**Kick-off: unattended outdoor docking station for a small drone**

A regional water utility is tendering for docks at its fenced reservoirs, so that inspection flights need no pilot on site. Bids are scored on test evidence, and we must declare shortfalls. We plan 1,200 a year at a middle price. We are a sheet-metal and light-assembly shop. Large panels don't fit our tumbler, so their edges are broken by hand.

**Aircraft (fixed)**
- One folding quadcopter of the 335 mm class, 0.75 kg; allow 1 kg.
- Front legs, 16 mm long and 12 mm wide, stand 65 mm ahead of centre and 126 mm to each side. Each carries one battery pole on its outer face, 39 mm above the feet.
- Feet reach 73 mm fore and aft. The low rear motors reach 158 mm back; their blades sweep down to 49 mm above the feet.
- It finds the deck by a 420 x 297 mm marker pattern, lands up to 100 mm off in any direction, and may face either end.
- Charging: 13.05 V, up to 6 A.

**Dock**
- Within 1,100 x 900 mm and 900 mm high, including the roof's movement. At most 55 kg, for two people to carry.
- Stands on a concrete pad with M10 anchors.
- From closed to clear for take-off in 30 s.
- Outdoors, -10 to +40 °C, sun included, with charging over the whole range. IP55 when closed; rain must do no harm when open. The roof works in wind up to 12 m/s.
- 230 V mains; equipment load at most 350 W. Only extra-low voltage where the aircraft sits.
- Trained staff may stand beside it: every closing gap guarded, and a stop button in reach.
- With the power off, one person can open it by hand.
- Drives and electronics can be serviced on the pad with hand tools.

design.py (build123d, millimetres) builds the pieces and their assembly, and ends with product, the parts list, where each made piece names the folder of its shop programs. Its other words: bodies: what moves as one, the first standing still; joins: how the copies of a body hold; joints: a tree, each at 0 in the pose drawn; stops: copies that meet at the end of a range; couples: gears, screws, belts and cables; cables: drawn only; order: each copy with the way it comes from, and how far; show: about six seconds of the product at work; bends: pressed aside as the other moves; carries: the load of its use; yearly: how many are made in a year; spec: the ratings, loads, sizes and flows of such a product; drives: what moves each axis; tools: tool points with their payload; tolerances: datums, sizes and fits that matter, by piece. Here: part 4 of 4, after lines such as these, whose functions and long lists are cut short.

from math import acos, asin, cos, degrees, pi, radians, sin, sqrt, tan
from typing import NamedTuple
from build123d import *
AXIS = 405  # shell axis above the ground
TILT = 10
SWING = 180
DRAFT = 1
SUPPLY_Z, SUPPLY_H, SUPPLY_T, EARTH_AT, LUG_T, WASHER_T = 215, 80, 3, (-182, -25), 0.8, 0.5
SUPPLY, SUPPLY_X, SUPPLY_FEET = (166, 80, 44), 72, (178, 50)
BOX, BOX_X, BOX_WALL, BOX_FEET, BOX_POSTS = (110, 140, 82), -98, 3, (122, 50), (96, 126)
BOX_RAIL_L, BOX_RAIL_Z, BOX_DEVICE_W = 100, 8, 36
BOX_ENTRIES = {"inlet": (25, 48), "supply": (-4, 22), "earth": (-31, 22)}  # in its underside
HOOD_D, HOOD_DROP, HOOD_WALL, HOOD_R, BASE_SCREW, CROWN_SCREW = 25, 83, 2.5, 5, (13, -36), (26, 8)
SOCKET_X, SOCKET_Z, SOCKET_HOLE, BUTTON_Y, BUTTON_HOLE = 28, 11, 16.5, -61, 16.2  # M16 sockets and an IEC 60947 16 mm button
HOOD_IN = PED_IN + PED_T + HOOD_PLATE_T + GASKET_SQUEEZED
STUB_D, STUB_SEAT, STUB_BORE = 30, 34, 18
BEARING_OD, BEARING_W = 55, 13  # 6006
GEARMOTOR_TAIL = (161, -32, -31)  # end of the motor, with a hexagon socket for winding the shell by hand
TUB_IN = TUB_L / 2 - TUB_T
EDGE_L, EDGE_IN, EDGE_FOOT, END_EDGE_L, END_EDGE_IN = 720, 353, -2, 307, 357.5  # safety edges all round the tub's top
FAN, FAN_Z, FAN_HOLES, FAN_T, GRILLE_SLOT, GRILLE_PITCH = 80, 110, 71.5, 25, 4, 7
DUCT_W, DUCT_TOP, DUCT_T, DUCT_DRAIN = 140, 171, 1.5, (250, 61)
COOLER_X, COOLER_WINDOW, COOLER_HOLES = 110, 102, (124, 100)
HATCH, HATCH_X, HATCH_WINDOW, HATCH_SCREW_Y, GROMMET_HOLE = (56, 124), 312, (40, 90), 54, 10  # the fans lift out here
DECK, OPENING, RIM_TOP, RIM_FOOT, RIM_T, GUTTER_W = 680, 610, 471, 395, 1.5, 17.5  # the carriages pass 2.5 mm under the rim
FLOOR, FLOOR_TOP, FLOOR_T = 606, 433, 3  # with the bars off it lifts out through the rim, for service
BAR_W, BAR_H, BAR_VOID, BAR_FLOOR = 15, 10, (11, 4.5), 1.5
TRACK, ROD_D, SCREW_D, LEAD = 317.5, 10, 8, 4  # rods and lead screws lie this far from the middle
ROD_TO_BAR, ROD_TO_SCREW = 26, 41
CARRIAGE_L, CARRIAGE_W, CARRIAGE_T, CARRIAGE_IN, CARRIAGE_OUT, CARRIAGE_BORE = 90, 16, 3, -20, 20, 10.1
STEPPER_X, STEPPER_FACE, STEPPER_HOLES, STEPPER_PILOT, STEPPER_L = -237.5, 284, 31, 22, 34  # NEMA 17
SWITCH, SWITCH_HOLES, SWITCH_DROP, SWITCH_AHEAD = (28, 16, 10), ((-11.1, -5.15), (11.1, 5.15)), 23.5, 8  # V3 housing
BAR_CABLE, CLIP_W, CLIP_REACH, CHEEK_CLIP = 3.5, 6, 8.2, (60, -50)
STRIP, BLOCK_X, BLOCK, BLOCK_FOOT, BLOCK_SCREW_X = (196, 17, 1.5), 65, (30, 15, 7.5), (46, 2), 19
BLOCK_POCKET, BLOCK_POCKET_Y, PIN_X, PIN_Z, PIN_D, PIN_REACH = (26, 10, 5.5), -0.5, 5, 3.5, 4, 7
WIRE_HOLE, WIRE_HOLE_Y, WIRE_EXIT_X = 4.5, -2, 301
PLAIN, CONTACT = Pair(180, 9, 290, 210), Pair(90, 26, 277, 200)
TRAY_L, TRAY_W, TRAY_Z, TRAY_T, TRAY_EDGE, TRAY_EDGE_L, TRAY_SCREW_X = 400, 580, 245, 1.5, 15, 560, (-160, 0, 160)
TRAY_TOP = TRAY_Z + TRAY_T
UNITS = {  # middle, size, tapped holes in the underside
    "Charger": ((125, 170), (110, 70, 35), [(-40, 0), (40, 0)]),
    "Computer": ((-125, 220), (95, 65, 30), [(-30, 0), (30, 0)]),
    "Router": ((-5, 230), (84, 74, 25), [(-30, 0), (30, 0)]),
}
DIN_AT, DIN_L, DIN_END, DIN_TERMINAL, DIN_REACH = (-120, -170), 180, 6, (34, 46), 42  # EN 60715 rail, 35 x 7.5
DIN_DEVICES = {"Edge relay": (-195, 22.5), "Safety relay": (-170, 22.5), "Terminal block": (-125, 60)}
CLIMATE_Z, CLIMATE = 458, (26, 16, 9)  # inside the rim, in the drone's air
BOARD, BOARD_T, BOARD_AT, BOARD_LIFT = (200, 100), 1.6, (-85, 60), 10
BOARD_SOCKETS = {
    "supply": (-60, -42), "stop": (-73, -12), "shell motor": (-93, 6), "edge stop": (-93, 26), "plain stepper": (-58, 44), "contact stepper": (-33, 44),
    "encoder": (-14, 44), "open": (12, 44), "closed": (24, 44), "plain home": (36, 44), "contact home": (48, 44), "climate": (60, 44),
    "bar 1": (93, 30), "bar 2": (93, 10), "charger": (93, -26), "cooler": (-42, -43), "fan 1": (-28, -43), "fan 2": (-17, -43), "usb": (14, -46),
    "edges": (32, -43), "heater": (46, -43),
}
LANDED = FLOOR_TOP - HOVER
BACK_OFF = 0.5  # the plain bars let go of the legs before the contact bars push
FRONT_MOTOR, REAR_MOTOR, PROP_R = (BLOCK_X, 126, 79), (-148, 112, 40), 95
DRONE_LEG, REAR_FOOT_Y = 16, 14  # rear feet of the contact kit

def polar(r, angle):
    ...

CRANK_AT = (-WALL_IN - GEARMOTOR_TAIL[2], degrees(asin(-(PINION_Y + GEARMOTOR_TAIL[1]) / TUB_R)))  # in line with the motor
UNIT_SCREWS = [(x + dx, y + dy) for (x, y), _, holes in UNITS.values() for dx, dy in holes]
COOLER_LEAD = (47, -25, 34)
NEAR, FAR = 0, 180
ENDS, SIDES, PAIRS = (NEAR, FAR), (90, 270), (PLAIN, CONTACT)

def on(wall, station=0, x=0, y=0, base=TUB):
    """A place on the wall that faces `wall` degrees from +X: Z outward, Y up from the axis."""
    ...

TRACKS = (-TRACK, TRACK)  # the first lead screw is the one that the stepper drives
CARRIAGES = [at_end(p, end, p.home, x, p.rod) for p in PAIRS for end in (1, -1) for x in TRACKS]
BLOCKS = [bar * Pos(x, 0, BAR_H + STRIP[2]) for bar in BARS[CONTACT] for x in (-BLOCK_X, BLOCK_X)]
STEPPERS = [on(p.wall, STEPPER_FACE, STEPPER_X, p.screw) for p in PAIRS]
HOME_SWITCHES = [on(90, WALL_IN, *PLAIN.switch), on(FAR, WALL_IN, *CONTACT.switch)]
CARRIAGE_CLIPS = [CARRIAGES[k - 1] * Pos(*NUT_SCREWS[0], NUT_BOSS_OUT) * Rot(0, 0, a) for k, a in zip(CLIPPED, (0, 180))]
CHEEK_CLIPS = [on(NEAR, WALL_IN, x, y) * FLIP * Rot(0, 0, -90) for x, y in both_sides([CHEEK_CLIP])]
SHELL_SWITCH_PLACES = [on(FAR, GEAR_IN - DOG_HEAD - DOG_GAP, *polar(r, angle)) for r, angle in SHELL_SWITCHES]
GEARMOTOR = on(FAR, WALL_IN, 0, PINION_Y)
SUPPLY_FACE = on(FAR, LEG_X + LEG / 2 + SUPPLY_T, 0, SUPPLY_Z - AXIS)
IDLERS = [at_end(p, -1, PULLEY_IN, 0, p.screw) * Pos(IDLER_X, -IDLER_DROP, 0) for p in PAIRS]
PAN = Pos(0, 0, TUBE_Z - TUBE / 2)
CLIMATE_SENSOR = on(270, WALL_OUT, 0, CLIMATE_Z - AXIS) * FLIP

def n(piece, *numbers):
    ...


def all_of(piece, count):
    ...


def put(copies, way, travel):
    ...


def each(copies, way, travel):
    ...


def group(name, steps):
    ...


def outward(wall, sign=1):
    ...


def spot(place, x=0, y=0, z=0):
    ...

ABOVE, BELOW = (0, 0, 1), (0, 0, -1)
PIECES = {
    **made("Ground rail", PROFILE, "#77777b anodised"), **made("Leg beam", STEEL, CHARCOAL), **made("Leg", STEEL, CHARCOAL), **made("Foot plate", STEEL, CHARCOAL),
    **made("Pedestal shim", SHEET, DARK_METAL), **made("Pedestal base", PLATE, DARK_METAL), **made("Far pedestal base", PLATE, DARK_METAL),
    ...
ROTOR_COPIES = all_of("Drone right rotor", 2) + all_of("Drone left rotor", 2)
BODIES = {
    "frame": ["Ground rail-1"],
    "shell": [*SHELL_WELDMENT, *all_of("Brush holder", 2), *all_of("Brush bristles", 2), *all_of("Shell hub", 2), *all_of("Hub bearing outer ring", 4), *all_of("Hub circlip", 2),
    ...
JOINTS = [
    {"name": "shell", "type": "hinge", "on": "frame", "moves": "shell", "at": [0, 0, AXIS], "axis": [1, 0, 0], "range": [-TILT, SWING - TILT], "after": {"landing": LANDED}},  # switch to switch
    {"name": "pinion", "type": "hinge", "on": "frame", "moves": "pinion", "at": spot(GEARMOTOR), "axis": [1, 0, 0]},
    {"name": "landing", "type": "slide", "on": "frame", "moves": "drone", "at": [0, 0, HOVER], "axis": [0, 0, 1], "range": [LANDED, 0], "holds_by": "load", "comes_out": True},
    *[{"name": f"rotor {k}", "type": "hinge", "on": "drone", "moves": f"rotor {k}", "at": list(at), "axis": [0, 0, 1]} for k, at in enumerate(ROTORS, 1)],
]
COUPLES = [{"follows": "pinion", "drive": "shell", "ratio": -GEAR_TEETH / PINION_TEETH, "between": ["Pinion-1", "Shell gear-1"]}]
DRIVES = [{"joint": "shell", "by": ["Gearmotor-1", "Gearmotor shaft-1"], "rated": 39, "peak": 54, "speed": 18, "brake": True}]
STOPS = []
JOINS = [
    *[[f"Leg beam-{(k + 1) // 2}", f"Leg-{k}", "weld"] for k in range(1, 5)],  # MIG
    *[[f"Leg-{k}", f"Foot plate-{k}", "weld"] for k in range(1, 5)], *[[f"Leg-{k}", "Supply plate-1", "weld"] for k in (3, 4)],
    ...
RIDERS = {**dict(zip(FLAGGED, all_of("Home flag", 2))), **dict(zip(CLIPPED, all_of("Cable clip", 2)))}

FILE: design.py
for i, (pair, kind) in enumerate(zip(PAIRS, ("plain", "contact"))):
    way = list(outward(pair.wall))
    for k in (1, 2):
        bar, spindle, ends = f"{kind} bar {k}", f"{kind} screw {k}", (4 * i + 2 * k - 1, 4 * i + 2 * k)
        pulleys = (3 * i + 1, 3 * i + 2) if k == 1 else (3 * i + 3,)
        BODIES[bar] = [f"{kind.title()} bar-{k}", *n("Carriage", *ends), *n("Lead nut", *ends), *n("Bar screw", *ends), *n("Nut screw, thread lock", *range(2 * ends[0] - 1, 2 * ends[1] + 1))]
        BODIES[bar] += [RIDERS[c] for c in ends if c in RIDERS]
        BODIES[spindle] = [f"Lead screw-{2 * i + k}", *n("Screw bearing inner ring", *ends), *n("E clip", *ends), *n("Screw pulley", *pulleys), *n("Pulley set screw, thread lock", *pulleys)]
        if pair is CONTACT:
            BODIES[bar] += [f"Contact strip-{k}", *n("Contact block", 2 * k - 1, 2 * k), *[f"{piece}-{j}" for piece in ("Block screw", "Spring pin") for j in range(4 * k - 3, 4 * k + 1)]]
        JOINTS += [
            {"name": bar, "type": "slide", "on": "frame", "moves": bar, "at": spot(CARRIAGES[ends[0] - 1]), "axis": list(outward(pair.wall, 2 * k - 3)), "range": [0, pair.travel]},
            {"name": spindle, "type": "hinge", "on": "frame", "moves": spindle, "at": spot(on(pair.wall, 0, TRACKS[k - 1], pair.screw)), "axis": way},
        ]
        STOPS += [{"joint": bar, "at": at, "between": [f"Carriage-{ends[1]}", f"Stop collar-{collar}"]} for at, collar in zip((pair.travel, 0), ends)]
    BODIES[f"{kind} rotor"] = [f"Stepper rotor-{i + 1}", f"Motor pulley-{i + 1}", f"Pulley set screw, thread lock-{7 + i}"]
    BODIES[f"{kind} idler"] = [f"Belt idler-{i + 1}"]
    JOINTS += [{"name": f"{kind} {part}", "type": "hinge", "on": "frame", "moves": f"{kind} {part}", "at": spot(places[i]), "axis": way} for part, places in (("rotor", STEPPERS), ("idler", IDLERS))]
    COUPLES += [
        {"follows": f"{kind} screw 1", "drive": f"{kind} bar 1", "ratio": 360 / LEAD, "between": [f"Lead screw-{2 * i + 1}", f"Lead nut-{4 * i + 1}"], "unit": True},
        {"follows": f"{kind} bar 2", "drive": f"{kind} screw 1", "ratio": LEAD / 360, "between": [f"Lead nut-{4 * i + 3}", f"Lead screw-{2 * i + 1}"], "unit": True},
        {"follows": f"{kind} screw 2", "drive": f"{kind} screw 1", "between": n("Screw pulley", 3 * i + 3, 3 * i + 2), "belt": f"Link belt-{i + 1}"},
        {"follows": f"{kind} idler", "drive": f"{kind} screw 1", "between": [f"Belt idler-{i + 1}", f"Screw pulley-{3 * i + 2}"], "belt": f"Link belt-{i + 1}"},
        {"follows": f"{kind} rotor", "drive": f"{kind} screw 1", "between": [f"Motor pulley-{i + 1}", f"Screw pulley-{3 * i + 1}"], "belt": f"Motor belt-{i + 1}"},
    ]
    DRIVES += [{"joint": f"{kind} bar 1", "by": [f"Stepper-{i + 1}", f"Stepper rotor-{i + 1}"], "rated": 30, "peak": 40, "speed": 20}]


def drive_line(i, k, rod=True):
    """Steps that thread carriages, pulleys and clips onto lead screw k of pair i."""
    pair, line, steps = PAIRS[i], 2 * i + k, []
    for e, sign in enumerate((1, -1)):
        way, c, end = outward(pair.wall, sign), 4 * i + 2 * e + k, 2 * line - 1 + e
        collars = n("Stop collar", 4 * i + 2 * e + 1, 4 * i + 2 * e + 2) if k == 2 else []
        steps += [*each(collars[:1], way, 300), put(f"Carriage-{c}", way, 80), *each([RIDERS[c]] if c in RIDERS else [], way, 65), put(n("Nut screw, thread lock", 2 * c - 1, 2 * c), way, 20), *each(collars[1:], way, 60)]
        if wheel := {(1, 0): 1, (1, 1): 2, (2, 1): 3}.get((k, e)):
            steps += [group(f"pulley {3 * i + wheel}", [{"put": [f"Screw pulley-{3 * i + wheel}"]}, put(f"Pulley set screw, thread lock-{3 * i + wheel}", ABOVE, 6)]), put(f"@pulley {3 * i + wheel}", way, 45)]
        steps += [put(f"E clip-{end}", BELOW, 12)]
    return [put([f"Lead screw-{line}", *n("Lead nut", 4 * i + k, 4 * i + k + 2)], BELOW, 30), *steps]


def screw_bearings(i):
    return [put([f"Screw bearing {ring} ring-{4 * i + k}" for ring in ("inner", "outer")], outward(PAIRS[i].wall, 1 if k % 2 else -1), 12) for k in range(1, 5)]


def from_walls(piece, each_wall, walls, travel, sign=1):
    return [put(n(piece, *range(k * each_wall + 1, (k + 1) * each_wall + 1)), outward(wall, sign), travel) for k, wall in enumerate(walls)]


FAR_OUT, FAR_IN = outward(FAR), outward(FAR, -1)
SHELL_UP = (0, -round(sin(radians(TILT)), 4), round(cos(radians(TILT)), 4))
# Each weldment is coated before anything else goes onto it. The tray's leads are drawn through the conduits before the tub goes on, and plug in under the hoods.
ORDER = [
    *[group(f"leg frame {k}", [
        {"put": [f"Leg beam-{k}"]}, put(n("Leg", 2 * k - 1, 2 * k), BELOW, 60), put(n("Foot plate", 2 * k - 1, 2 * k), BELOW, 20), *each(plate, FAR_OUT, 10),
    ]) for k, plate in ((1, []), (2, ["Supply plate-1"]))],
    group("stand", [{"put": all_of("Ground rail", 2)}, put("@leg frame 1", ABOVE, 30), put("@leg frame 2", ABOVE, 30), put(all_of("Foot screw, thread lock", 8), BELOW, 30)]),
    {"put": ["@stand"]},
    group("mains box", [
        {"put": ["Mains box-1"]}, put(["Mains inlet-1", *all_of("Cable gland", 2)], BELOW, 20), put(n("Panel ring", 4, 5, 6), ABOVE, 14),
        put("Box rail-1", FAR_OUT, 85), put(all_of("Box rail screw", 2), FAR_OUT, 85), *each(["Breaker-1", "Surge protector-1", "Mains box lid-1"], FAR_OUT, 85), put(all_of("Lid screw", 4), FAR_OUT, 12),
    ]),
    *each(["@mains box", "Power supply-1", "Earth washer-1", "Earth lug-1"], FAR_OUT, 20), put([*all_of("Supply screw, nylon patch", 8), "Earth screw, thread lock-1"], FAR_OUT, 12),
    *[group(f"base {k}", [{"put": [base]}, put(n("Pedestal dowel", 2 * k - 1, 2 * k), BELOW, 12)]) for k, base in enumerate(("Pedestal base-1", "Far pedestal base-1"), 1)],
    put(all_of("Pedestal shim", 2), ABOVE, 20), put("@base 1", ABOVE, 20), put("@base 2", ABOVE, 20),
    put(all_of("Pedestal key", 2), ABOVE, 30),
    group("deck frame", [{"put": ["Deck beam-1"]}, put(all_of("Deck tie", 2), FAR_OUT, 20), put("Deck beam-2", FAR_OUT, 20), *from_walls("Deck arm", 2, ENDS, 20),
                         *from_walls("Tube plug", 2, ENDS, 15), put(all_of("Rivet nut", 8), ABOVE, 12)]),
    *[group(f"contact line {k}", [{"put": [f"Guide rod-{2 + k}"]}, *drive_line(1, k)]) for k in (1, 2)],
    *[group(f"stepper {k}", [
        {"put": [f"Stepper-{k}", f"Stepper rotor-{k}"]}, put(f"Stepper bracket-{k}", outward(p.wall), 30), put(n("Stepper screw", *range(4 * k - 3, 4 * k + 1)), outward(p.wall), 12),
        put(f"Motor pulley-{k}", outward(p.wall), 20), put(f"Pulley set screw, thread lock-{6 + k}", ABOVE, 8),
    ]) for k, p in enumerate(PAIRS, 1)],
    *[group(f"block {k}", [{"put": [f"Contact block-{k}"]}, put(n("Spring pin", 2 * k - 1, 2 * k), outward(90, -1 if k < 3 else 1), 15)]) for k in range(1, 5)],
    *[group(f"contact bar {k}", [
        {"put": [f"Contact bar-{k}"]}, put(f"Contact strip-{k}", ABOVE, 10), put(f"@block {2 * k - 1}", ABOVE, 10), put(f"@block {2 * k}", ABOVE, 10),
        put(n("Block screw", *range(4 * k - 3, 4 * k + 1)), ABOVE, 12),
    ]) for k in (1, 2)],
    group("tray", [
        {"put": ["Electronics tray-1"]}, put([*all_of("Rail nut", 2), *all_of("Board standoff", 6)], BELOW, 15),
        put([*[f"{name}-1" for name in UNITS], "Device rail-1", "Controller board-1"], ABOVE, 30),
        put(all_of("Unit screw", len(UNIT_SCREWS)), BELOW, 10), put([*all_of("Rail screw", 2), *all_of("Board screw", 6)], ABOVE, 15),
        put([f"{name}-1" for name in DIN_DEVICES], ABOVE, 20),
    ]),
    *[group(f"hub {k}", [
        {"put": [f"Shell hub-{k}"]}, *[put([f"Hub bearing {ring} ring-{j}" for ring in ("inner", "outer")], outward(wall), 35) for j in (2 * k - 1, 2 * k)],
        put(f"Hub circlip-{k}", outward(wall), 10), *each(pin, outward(wall), 25), put(f"Hub dowel-{k}", outward(wall, -1), 25),
    ]) for k, wall, pin in ((1, NEAR, []), (2, FAR, ["Stop pin-1"]))],
    group("gear", [{"put": ["Shell gear-1"]}, put(all_of("Switch dog, thread lock", 2), FAR_IN, 10)]),
    group("drive", [{"put": ["Gearmotor-1", "Gearmotor shaft-1"]}, put("Pinion key-1", outward(270), 6), put("Pinion-1", FAR_OUT, 20), put("Pinion circlip-1", FAR_OUT, 6)]),
    group("pan", [{"put": ["Air pan-1"]}, put("Fan heater-1", BELOW, 10), put(all_of("Heater screw, thread lock", 4), ABOVE, 12)]),
    group("floor", [
        {"put": ["Deck floor-1"]}, put(["Marker plate-1", "Crank plug-2"], ABOVE, 10), {"put": ["Marker fill-1"], "in_place": "poured"},
        put(all_of("Drain tube", 4), ABOVE, 125), *each(all_of("Floor kerb", 4), ABOVE, 10),
    ]),
    *[group(f"rim end {k}", [{"put": [f"Rim end-{k}"]}, put(n("Rim corner", *at), outward(wall, -1), 40), put(n("Rim corner screw, thread lock", *screws), ABOVE, 10)])
      for k, wall, at, screws in ((1, NEAR, (1, 4), (2, 7)), (2, FAR, (2, 3), (4, 5)))],
    group("rim side", [{"put": ["Rim side-2"]}, put("Climate sensor-1", outward(90), 40)]),
    group("duct", [{"put": ["Air duct-1"]}, put(all_of("Cooler nut", 4) + all_of("Hatch nut", 4), BELOW, 5)]),
    group("tub", [
        {"put": ["Tub skin-1"]}, put("@duct", ABOVE, 370), *from_walls("Tub end", 1, ENDS, 10), *from_walls("Tub stiffener", 2, ENDS, 10),
        *[{"put": [f"Fan-{k}"], "path": [list(outward(wall, -36)), [0, 0, 120]]} for k, wall in enumerate(ENDS, 1)], *from_walls("Fan screw", 4, ENDS, 12),
        put("Drain valve-3", outward(90), 10), put("Drain valve-4", outward(270), 10), put("Cooler-1", ABOVE, 85),
        put(all_of("Duct hatch", 2), ABOVE, 8), put(all_of("Cooler screw", 4) + all_of("Hatch screw", 4) + all_of("Grommet", 2), ABOVE, 12),
        put("Crank plug-1", (0, *polar(-1, CRANK_AT[1])), 10), *from_walls("Hub seal", 1, ENDS, 10), *from_walls("End brush", 2, ENDS, 10),
    ]),
    group("shell", [
        {"put": ["Shell skin-1"]}, *from_walls("Shell end plate", 1, ENDS, 20), put(all_of("Shell lip", 2), SHELL_UP, 30), *from_walls("Shell end lip", 2, ENDS, 20),
        put("Shell liner-1", SHELL_UP, 400), *from_walls("Drain valve", 1, ENDS, 9, -1),
        *[put([f"Brush holder-{k}", f"Brush bristles-{k}"], SHELL_UP, 20) for k in (1, 2)],
    ]),
    group("deck", [
        {"put": ["@deck frame"]}, put(n("Guide rod", 1, 2), FAR_OUT, 420), *drive_line(0, 1), *drive_line(0, 2),
        put("@contact line 1", FAR_IN, 40), put("@contact line 2", FAR_OUT, 40), *screw_bearings(0), *screw_bearings(1),
        # The belts are hung on slack before the walls close. In service a belt passes the end of its lead screw, which slides out under the rim once an E clip is off
        {"put": all_of("Link belt", 2) + all_of("Motor belt", 2), "in_place": "threaded"},
        put("Cheek-1", FAR_IN, 20), put("Drive cheek-1", FAR_OUT, 20), *from_walls("Side wall", 1, SIDES, 20), *from_walls("Corner screw", 4, ENDS, 25), put(all_of("Beam screw, thread lock", 4), ABOVE, 40),
        *[put(f"@stepper {k}", outward(p.wall, -1), 30) for k, p in enumerate(PAIRS, 1)], put(all_of("Bracket screw, thread lock", 4), BELOW, 15),
        *[step for k, p in enumerate(PAIRS, 1) for step in (
            put(f"Idler spacer-{k}", BELOW, 30), put([f"Belt idler-{k}", f"Belt idler core-{k}"], outward(p.wall), 15), put(f"Idler screw, thread lock-{k}", outward(p.wall), 55),
            *each([f"Idler washer-{k}", f"Idler nut-{k}"], outward(p.wall, -1), 12),
        )],
        put("Home switch-1", outward(90, -1), 15), put(n("Switch screw", 1, 2), outward(90, -1), 20), put("Home switch-2", FAR_IN, 15), put(n("Switch screw", 3, 4), FAR_IN, 20),
        put(n("Cable clip", 3, 4), BELOW, 30), put(all_of("Clip screw", 2), FAR_OUT, 45), *from_walls("Tub standoff", 2, ENDS, 12),
        # Each stub is pushed in to its neck's outer shoulder before its cap is tightened
        put(all_of("Cheek key", 2), ABOVE, 40), put(all_of("Stub axle", 2), ABOVE, 50), put(all_of("Stub cap", 2), ABOVE, 30), put(all_of("Cap screw", 4), ABOVE, 30), put("Conduit-1", FAR_OUT, 130),
        put("Conduit-2", outward(NEAR), 130),
        put("@pan", ABOVE, 90), *from_walls("Pan screw", 2, SIDES, 12, -1), put("@floor", ABOVE, 130), put(all_of("Floor screw", 8), ABOVE, 12),
        put(all_of("Plain bar", 2), ABOVE, 40), *from_walls("Bar screw", 2, (FAR, NEAR), 30),
        put("@contact bar 1", ABOVE, 30), put("@contact bar 2", ABOVE, 30), put(n("Bar screw", 5, 6), outward(90), 30), put(n("Bar screw", 7, 8), outward(270), 30),
        put("@rim end 1", ABOVE, 100), put("@rim end 2", ABOVE, 100), put("Rim side-1", outward(90), 50), put("@rim side", outward(270), 50),
        *from_walls("Rim screw, thread lock", 4, ENDS + SIDES, 12), put(n("Rim corner screw, thread lock", 1, 3, 6, 8), ABOVE, 10),
        *from_walls("V ring", 1, ENDS, 80), put("Hub ring-1", FAR_IN, 65), put("@gear", FAR_OUT, 90), put("@hub 1", FAR_IN, 75), put("@hub 2", FAR_OUT, 85), *from_walls("Stub circlip", 1, ENDS, 55),
        put(all_of("Shell switch", 2), FAR_IN, 35), put(all_of("Switch nut", 2), FAR_IN, 22),  # set on a feeler to their dogs
        put("@drive", FAR_IN, 40), put(all_of("Gearmotor screw, thread lock", 4), FAR_IN, 60),
        put("Gear guard-1", ABOVE, 80), put("Pinion guard-1", BELOW, 90), put(all_of("Guard screw", 2), ABOVE, 10),
        put("@tray", BELOW, 60), put(all_of("Tray screw, thread lock", 6), BELOW, 15),
        put("@tub", BELOW, 220), *from_walls("Tub screw, thread lock", 2, ENDS, 12), put(all_of("Side seal", 2), ABOVE, 30), put(all_of("End seal", 4), ABOVE, 30),
        put(all_of("Safety edge", 2), ABOVE, 15), put(all_of("End safety edge", 4), ABOVE, 15),
        put("@shell", [-v for v in SHELL_UP], 400), *from_walls("Hub screw, thread lock", 6, ENDS, 20),
    ]),
    put("@deck", ABOVE, 400),
    group("far cap", [{"put": ["Far pedestal cap-1"]}, put(all_of("Stop pad", 2), BELOW, 15)]),
    put("Pedestal cap-1", ABOVE, 30), put("@far cap", ABOVE, 30), put(all_of("Pedestal bolt", 4), BELOW, 100),
    group("hood", [
        {"put": ["Cable hood-1"]}, put("Antenna-1", FAR_IN, 30), *[put(copy, (-sin(radians(DRAFT)), 0, -cos(radians(DRAFT))), 20) for copy in ("Network socket-1", "Supply socket-1")],
        put(n("Panel ring", 1, 2), (sin(radians(DRAFT)), 0, cos(radians(DRAFT))), 14), put("Stop button-1", FAR_OUT, 25), put("Panel ring-3", FAR_IN, 25),
    ]),
    *each(["Hood plate-1", "Hood gasket-1", "@hood"], FAR_OUT, 30), put(all_of("Hood screw, nylon patch", 4), FAR_OUT, 35),
    group("near hood", [{"put": ["Near hood-1"]}, put("Stop button-2", outward(NEAR), 25), put("Panel ring-7", outward(NEAR, -1), 25)]),
    *each(["Hood plate-2", "Hood gasket-2", "@near hood"], outward(NEAR), 30), put(n("Hood screw, nylon patch", 5, 6, 7, 8), outward(NEAR), 35),
    put(["Drone airframe-1", "Drone camera-1", *ROTOR_COPIES], ABOVE, 100),  # it flies in
]

# Rails and circuits; each cable is one sheath round all its cores
#   Mains, 100 to 240 V, 4 A at most, stays on the stand: inlet, breaker and surge protector in the mains box, then the potted power supply.
#   Earth: from the inlet to the surge protector's terminal, on to the supply's case, and by 6 mm2 to a bare spot on the supply plate under a serrated washer.
#   24 V SELV, 14.6 A: supply socket, conduit, terminal block; from there board, computer, router, both safety relays, the heater's fan and,
#     by the block's relays and never together, the cooler (4.2 A) or the heater (8.3 A), which pauses while the shell moves.
#   24 V switched, 8 A: the two stop buttons, in series on both channels, hold the safety relay, which closes the board's motor rail ("stop") and feeds the charger.
#   5 V, 0.5 A: the board's converter, for its controller, relays, the encoder and the climate sensor.
#   13.05 V, 6 A: charger, the board's current sensor and two interlocked relays, a fuse, one flexible cable to each contact bar, leads to the spring pins.
#     At rest both bars float. The battery's own voltage picks the relay through an optocoupler, so the charger cannot be put on reversed.
#   Gearmotor: the board's bridge, limited to 3.5 A ("shell motor"); its Hall encoder to "encoder". The worm holds it, so no brake is wired.
#     The board sounds before the shell moves, and backs it off when the motor's current rises over what its weight needs at that angle.
#   Steppers: one driver each on the board, 1.2 A a phase ("plain stepper", "contact stepper"); they run only while "closed" shows the shell shut.
#   Inductive switches to "open", "closed", "plain home", "contact home".
#   Six safety edges in two chains, each ended by 8k2, hold the edge relay. One contact carries the motor's closing current ("edge stop"),
#     and a diode across it lets the shell open; the other tells the controller to back off ("edges").
#   One output runs the cooler's relay coil ("cooler") and the duct's fans, of which "fan 1" blows in and "fan 2" out; another the heater's ("heater").
#   Network socket and antenna through the conduit to the router, router to computer, computer to the controller's USB.


def bends(d, points, body="frame"):
    """A cable's points along straight runs, with bends of three and a half diameters."""
    p = [Vector(q) for q in points]
    ways = [(b - a).normalized() for a, b in zip(p, p[1:])]
    marks = [(p[0], ways[0])]
    for at, a, b in zip(p[1:], ways, ways[1:]):
        reach = 3.5 * d * tan(radians(a.get_angle(b)) / 2)
        marks += [(at - a * reach, a), (at + b * reach, b)]
    return [[body, [round(v, 2) for v in at], [round(v, 3) for v in way]] for at, way in [*marks, (p[-1], ways[-1])]]


def cable(d, finish, *points, body="frame"):
    return {"d": d, "finish": f"{finish} rubber", "through": bends(d, points, body)}


def rise(terminal, level):
    return [terminal, (*terminal[:2], level)]


def drop(terminal, level):
    return rise(terminal, level)[::-1]


def jumper(d, finish, start, end, level):
    return cable(d, finish, *rise(start, level), *drop(end, level))


def on_board(name):
    return BOARD_AT[0] + BOARD_SOCKETS[name][0], BOARD_AT[1] + BOARD_SOCKETS[name][1], TRAY_Z + BOARD_LIFT + BOARD_T


def on_rail(name, side, y=0):
    return DIN_AT[0] + side * DIN_TERMINAL[0], DIN_DEVICES[name][0] + y, TRAY_TOP + DIN_TERMINAL[1]


def on_unit(name, x, y):
    return UNITS[name][0][0] + x, UNITS[name][0][1] + y, TRAY_TOP + UNITS[name][1][2]


def bar_cable(k, s):
    """Inside contact bar k, down to the clip on its carriage, in a hanging loop to the clip on the cheek, and on to the board."""
    y, z, body = s * CONTACT.home, AXIS + CONTACT.rod + ROD_TO_BAR + 3.4, f"contact bar {k}"
    (x, hy, hz), (cx, cy, cz) = (spot(clips[k - 1], CLIP_REACH, 0, BAR_CABLE / 2 + 1) for clips in (CARRIAGE_CLIPS, CHEEK_CLIPS))
    moving = [
        [body, [-BLOCK_X - PIN_X, y, z], [1, 0, 0]], [body, [WIRE_EXIT_X - 9, y, z], [1, 0, 0]], [body, [WIRE_EXIT_X + 1, y + s, z - 2.8], [0.8, 0.2 * s, -0.55]],
        [body, [x - 1, y + 10 * s, z - 15], [0.2, 0.5 * s, -0.85]], [body, [x, y + (CARRIAGE_OUT + 3) * s, z - 30], [0, 0, -1]],
        *[[body, [x, hy, hz + reach], [0, 0, -1]] for reach in (CLIP_W, -4 * CLIP_W)],
    ]
    sag = [["frame", [TRACK, s * (CONTACT.home - CONTACT.travel / 2), 265], [0, -s, 0]]]
    fixed = bends(BAR_CABLE, [(cx, cy + s * CLIP_W, cz), (cx, cy - 20 * s, cz), (cx, cy - 20 * s, 300), (150, 85 * s, 300), *drop(on_board(f"bar {k}"), 300)])
    return {"d": BAR_CABLE, "finish": "red rubber", "through": moving + sag + fixed}


def edge_lead(k, s):
    """From the near edge of chain k, down beside the hub and under the cheek."""
    x, y, level = DECK / 2 + 4, 62 * s, 320 - 8 * k
    return cable(3, "yellow", (END_EDGE_IN + 1, y, AXIS + 6), (x, y, AXIS + 6), (x, 48 * s, 395), (x, 48 * s, 283), (TRAY_L / 2, 75 * s, 283), (TRAY_L / 2 - 5, -150 - 10 * k, level),
                 *drop(on_rail("Edge relay", 1, 15 - 10 * k), level))


def edge_link(i, j):
    """Across a corner of the gutter, from a side's edge to an end's."""
    x, y = END_EDGE_IN - 11, EDGE_IN - 11
    return cable(2.5, "yellow", *[(i * u, j * v, AXIS + 4) for u, v in ((x, EDGE_IN + 1), (x, y), (END_EDGE_IN + 1, y))])


def conduit_lead(d, finish, start, y, z, inside, *way):
    """From under the hood through its own place in the conduit."""
    x = -HOOD_IN - HOOD_D + HOOD_WALL + 3.5
    return cable(d, finish, *start, (x, y, AXIS + z), (inside, y, AXIS + z), *way)


def on_plate(d, finish, *points):
    return cable(d, finish, *[spot(SUPPLY_FACE, *p) for p in points])


def entry(name, y):
    return BOX_X + BOX_ENTRIES[name][0], y, BOX_ENTRIES[name][1]


HOOD_X, SOCKET_TOP, SUPPLY_END = -HOOD_IN - SOCKET_Z, AXIS - HOOD_DROP + 14, SUPPLY[0] / 2
MOTOR_END = spot(GEARMOTOR, *GEARMOTOR_TAIL)
CABLES = [
    on_plate(6.5, "black", entry("inlet", 14 - BOX[1] / 2), entry("inlet", -DIN_REACH)),
    on_plate(5, "black", *[(BOX_X + s * BOX_DEVICE_W / 2, DIN_REACH + rise, 35) for s, rise in ((1, 0), (1, 20), (-1, 20), (-1, 0))]),
    on_plate(6.5, "black", entry("supply", -DIN_REACH), entry("supply", -120), (SUPPLY_X - SUPPLY_END - 24, -120, 22), (SUPPLY_X - SUPPLY_END - 24, 0, 22), (SUPPLY_X - SUPPLY_END, 0, 22)),
    on_plate(5, "green", entry("earth", -DIN_REACH), entry("earth", -115), (EARTH_AT[0], -115, 4), (EARTH_AT[0], EARTH_AT[1] - 12, WASHER_T + LUG_T + 2.5)),
    on_plate(6.5, "red", (SUPPLY_X + SUPPLY_END, 0, 22), (SUPPLY_X + SUPPLY_END + 30, 0, 22), (SUPPLY_X + SUPPLY_END + 30, 60, 16), (SOCKET_X, 60, 11), (SOCKET_X, AXIS - HOOD_DROP - SUPPLY_Z - 6, 11)),
    conduit_lead(6.5, "red", rise((HOOD_X, -SOCKET_X, SOCKET_TOP), 368), -3.4, 1.6, -255, (-255, -149, 350), *drop(on_rail("Terminal block", -1, -24), 350)),
    conduit_lead(5.5, "blue", rise((HOOD_X, SOCKET_X, SOCKET_TOP), 368), 3.6, 0.8, -235, (-235, 150, 355), *drop(on_unit("Router", -25, -20), 355)),
    conduit_lead(4, "yellow", [(HOOD_X - 5, 0, AXIS + BUTTON_Y + 8)], 0, -5, -225, (-225, -170, 335), *drop(on_rail("Safety relay", -1), 335)),
    # From the near stop button, under the air pan
    cable(4, "yellow", (HOOD_IN + SOCKET_Z + 5, 0, AXIS + BUTTON_Y + 8), (HOOD_IN + HOOD_D - HOOD_WALL - 3.5, 0, AXIS - 5), (240, 0, AXIS - 5), (190, -163, 352), *drop(on_rail("Safety relay", -1, 7), 352)),
    conduit_lead(2.8, "black", [(HOOD_X - 10, 1.5, AXIS + 17)], 1.5, 5.5, -215, (-215, 100, 365), *drop(on_unit("Router", 15, -20), 365)),
    jumper(5, "red", on_rail("Terminal block", -1, 10), on_board("supply"), 318),
    jumper(4.5, "red", on_rail("Terminal block", -1, -14), on_rail("Safety relay", 1), 324),
    jumper(3, "red", on_rail("Terminal block", 1, -24), on_rail("Edge relay", -1, 7), 330),
    jumper(4.5, "red", on_rail("Edge relay", -1), on_board("edge stop"), 360),
    jumper(3, "grey", on_rail("Edge relay", -1, -7), on_board("edges"), 345),
    jumper(5, "red", on_rail("Safety relay", 1, 6), on_board("stop"), 332),
    jumper(5, "red", on_rail("Safety relay", 1, -6), on_unit("Charger", -40, -25), 338),
    jumper(5, "red", on_unit("Charger", -45, 0), on_board("charger"), 312),
    jumper(3, "red", on_rail("Terminal block", -1, 2), on_unit("Computer", -38, -22), 337),
    jumper(3, "red", on_rail("Terminal block", 1, 20), on_unit("Router", -5, -28), 328),
    jumper(3, "grey", on_rail("Terminal block", -1, 18), on_board("cooler"), 308),
    jumper(3, "grey", on_rail("Terminal block", 1, 26), on_board("heater"), 308),
    jumper(4.5, "blue", on_unit("Computer", 35, 15), on_unit("Router", -30, 15), 300),
    jumper(3.5, "grey", on_unit("Computer", 35, -22), on_board("usb"), 305),
    cable(2.5, "grey", spot(CLIMATE_SENSOR, 0, 1 - CLIMATE[1] / 2, 6), (0, -326, 432), (0, -326, 403), (0, -280, 403), (0, -140, 372), *drop(on_board("climate"), 372)),
    cable(5, "red", spot(PAN, COOLER_X, 1 - FAN / 2, -15), spot(PAN, COOLER_X, -135, -15), *drop(on_rail("Terminal block", 1, -10), 352)),

    cable(4, "red", spot(Pos(COOLER_X + 5, 0, DUCT_TOP), *COOLER_LEAD), (177, -25, 205), (177, -25, 316), (150, -120, 316), *drop(on_rail("Terminal block", 1, 5), 316)),
    *[cable(2.5, "grey", (s * (TUB_IN - FAN_T), 0, FAN_Z + 39), (s * HATCH_X, 0, FAN_Z + 39), (s * HATCH_X, 0, 225), (s * 220, 0, 225), (s * 220, 0, 294), (s * 150, -80, 294), (s * 30 - 110, -60, 294), *drop(on_board(name), 294))
      for s, name in ((-1, "fan 1"), (1, "fan 2"))],
    *[cable(d, finish, (MOTOR_END[0], MOTOR_END[1], z), (MOTOR_END[0], MOTOR_END[1] - 25, z), (x, MOTOR_END[1] - 25, z), (x, 0, z), *drop(on_board(name), z))
      for d, finish, name, x, z in ((5, "red", "shell motor", -240, MOTOR_END[2] - 12), (4, "grey", "encoder", -230, MOTOR_END[2] + 12))],
    cable(4.5, "black", spot(STEPPERS[0], 0, -12, -STEPPER_L), spot(STEPPERS[0], 0, -12, -90), *drop(on_board("plain stepper"), 335)),
    cable(4.5, "black", spot(STEPPERS[1], 0, -12, -STEPPER_L), spot(STEPPERS[1], 0, -12, -90), *drop(on_board("contact stepper"), 342)),
    *[cable(3, "grey", spot(place, 0, 0, -30), spot(place, 0, 0, -95), *drop(on_board(name), z)) for place, name, z in zip(SHELL_SWITCH_PLACES, ("open", "closed"), (347, 356))],
    cable(3, "grey", spot(HOME_SWITCHES[0], -SWITCH[0] / 2, 0, -5), spot(HOME_SWITCHES[0], -60, 0, -5), (-218, 200, 330), *drop(on_board("plain home"), 322)),
    cable(3, "grey", spot(HOME_SWITCHES[1], -SWITCH[0] / 2, 0, -5), spot(HOME_SWITCHES[1], -60, 0, -5), (-270, -200, 385), (-100, -60, 385), *drop(on_board("contact home"), 325)),
    *[lead(k, s) for lead in (bar_cable, edge_lead) for k, s in ((1, 1), (2, -1))],
    *[edge_link(i, j) for i in (1, -1) for j in (1, -1)],
    *[cable(1, "red", *[spot(block, x, y, z) for y, z in ((1.5, PIN_Z), (WIRE_HOLE_Y - 0.2, PIN_Z), (WIRE_HOLE_Y + 1, -7.6))], body=f"contact bar {k // 2 + 1}")
      for k, block in enumerate(BLOCKS) for x in (-PIN_X, PIN_X)],
]

product = {
    "name": "Drone dock with swinging shell and centring bars",
    "yearly": 1200,
    "pieces": PIECES,
    "bodies": BODIES,
    "joins": JOINS,
    "joints": JOINTS,
    "couples": COUPLES,
    "stops": STOPS,
    "bends": [["Brush bristles-2", "Crank plug-1"], ["End brush-1", "Drain valve-1"], ["End brush-4", "Drain valve-2"]],
    "drives": DRIVES,
    "tools": [{"on": "Deck floor-1", "at": [0, 0, FLOOR_TOP], "payload_kg": 1}],
    "cables": CABLES,
    "order": ORDER,
    "show": [
        {"move": {"landing": LANDED, "shell": -TILT, **{f"rotor {k}": 2160 if k < 3 else -2160 for k in range(1, 5)}}, "seconds": 2},
        {"move": {"shell": SWING - TILT}, "seconds": 2.5},  # the bars move only under the shut shell
        *[{"move": {"plain bar 1": PLAIN.home - BAR_W / 2 - BLOCK_X - DRONE_LEG / 2 - gap}, "seconds": seconds} for gap, seconds in ((0, 1), (BACK_OFF, 0.2))],
        {"move": {"contact bar 1": CONTACT.home - BAR_W / 2 - PIN_REACH - FRONT_MOTOR[1] - DRONE_LEG / 2 + 2}, "seconds": 1},
    ],
    "tolerances": {
        "Shell hub": {"general": "ISO 2768-mK", "features": [{"at": [0, 0, 16], "d": BEARING_OD, "size": [-0.03, 0], "ra": 1.6}]},  # M7
        "Stub axle": {"general": "ISO 2768-mK", "features": [{"at": [0, 0, 40], "d": STUB_D, "size": "js6", "ra": 0.8}]},
    },
    "carries": [{"on": ["Deck floor-1"], "newtons": 30}],
    "spec": {"grams": 45750, "volts": 230, "watts": 350, "hot": {"Fan heater-1": 90}, "ip": 55, "use": "outdoor", "celsius": [-10, 40]},  # IP with the shell closed; open, rain leaves by the floor's drains, the duct and the shell's valves
}
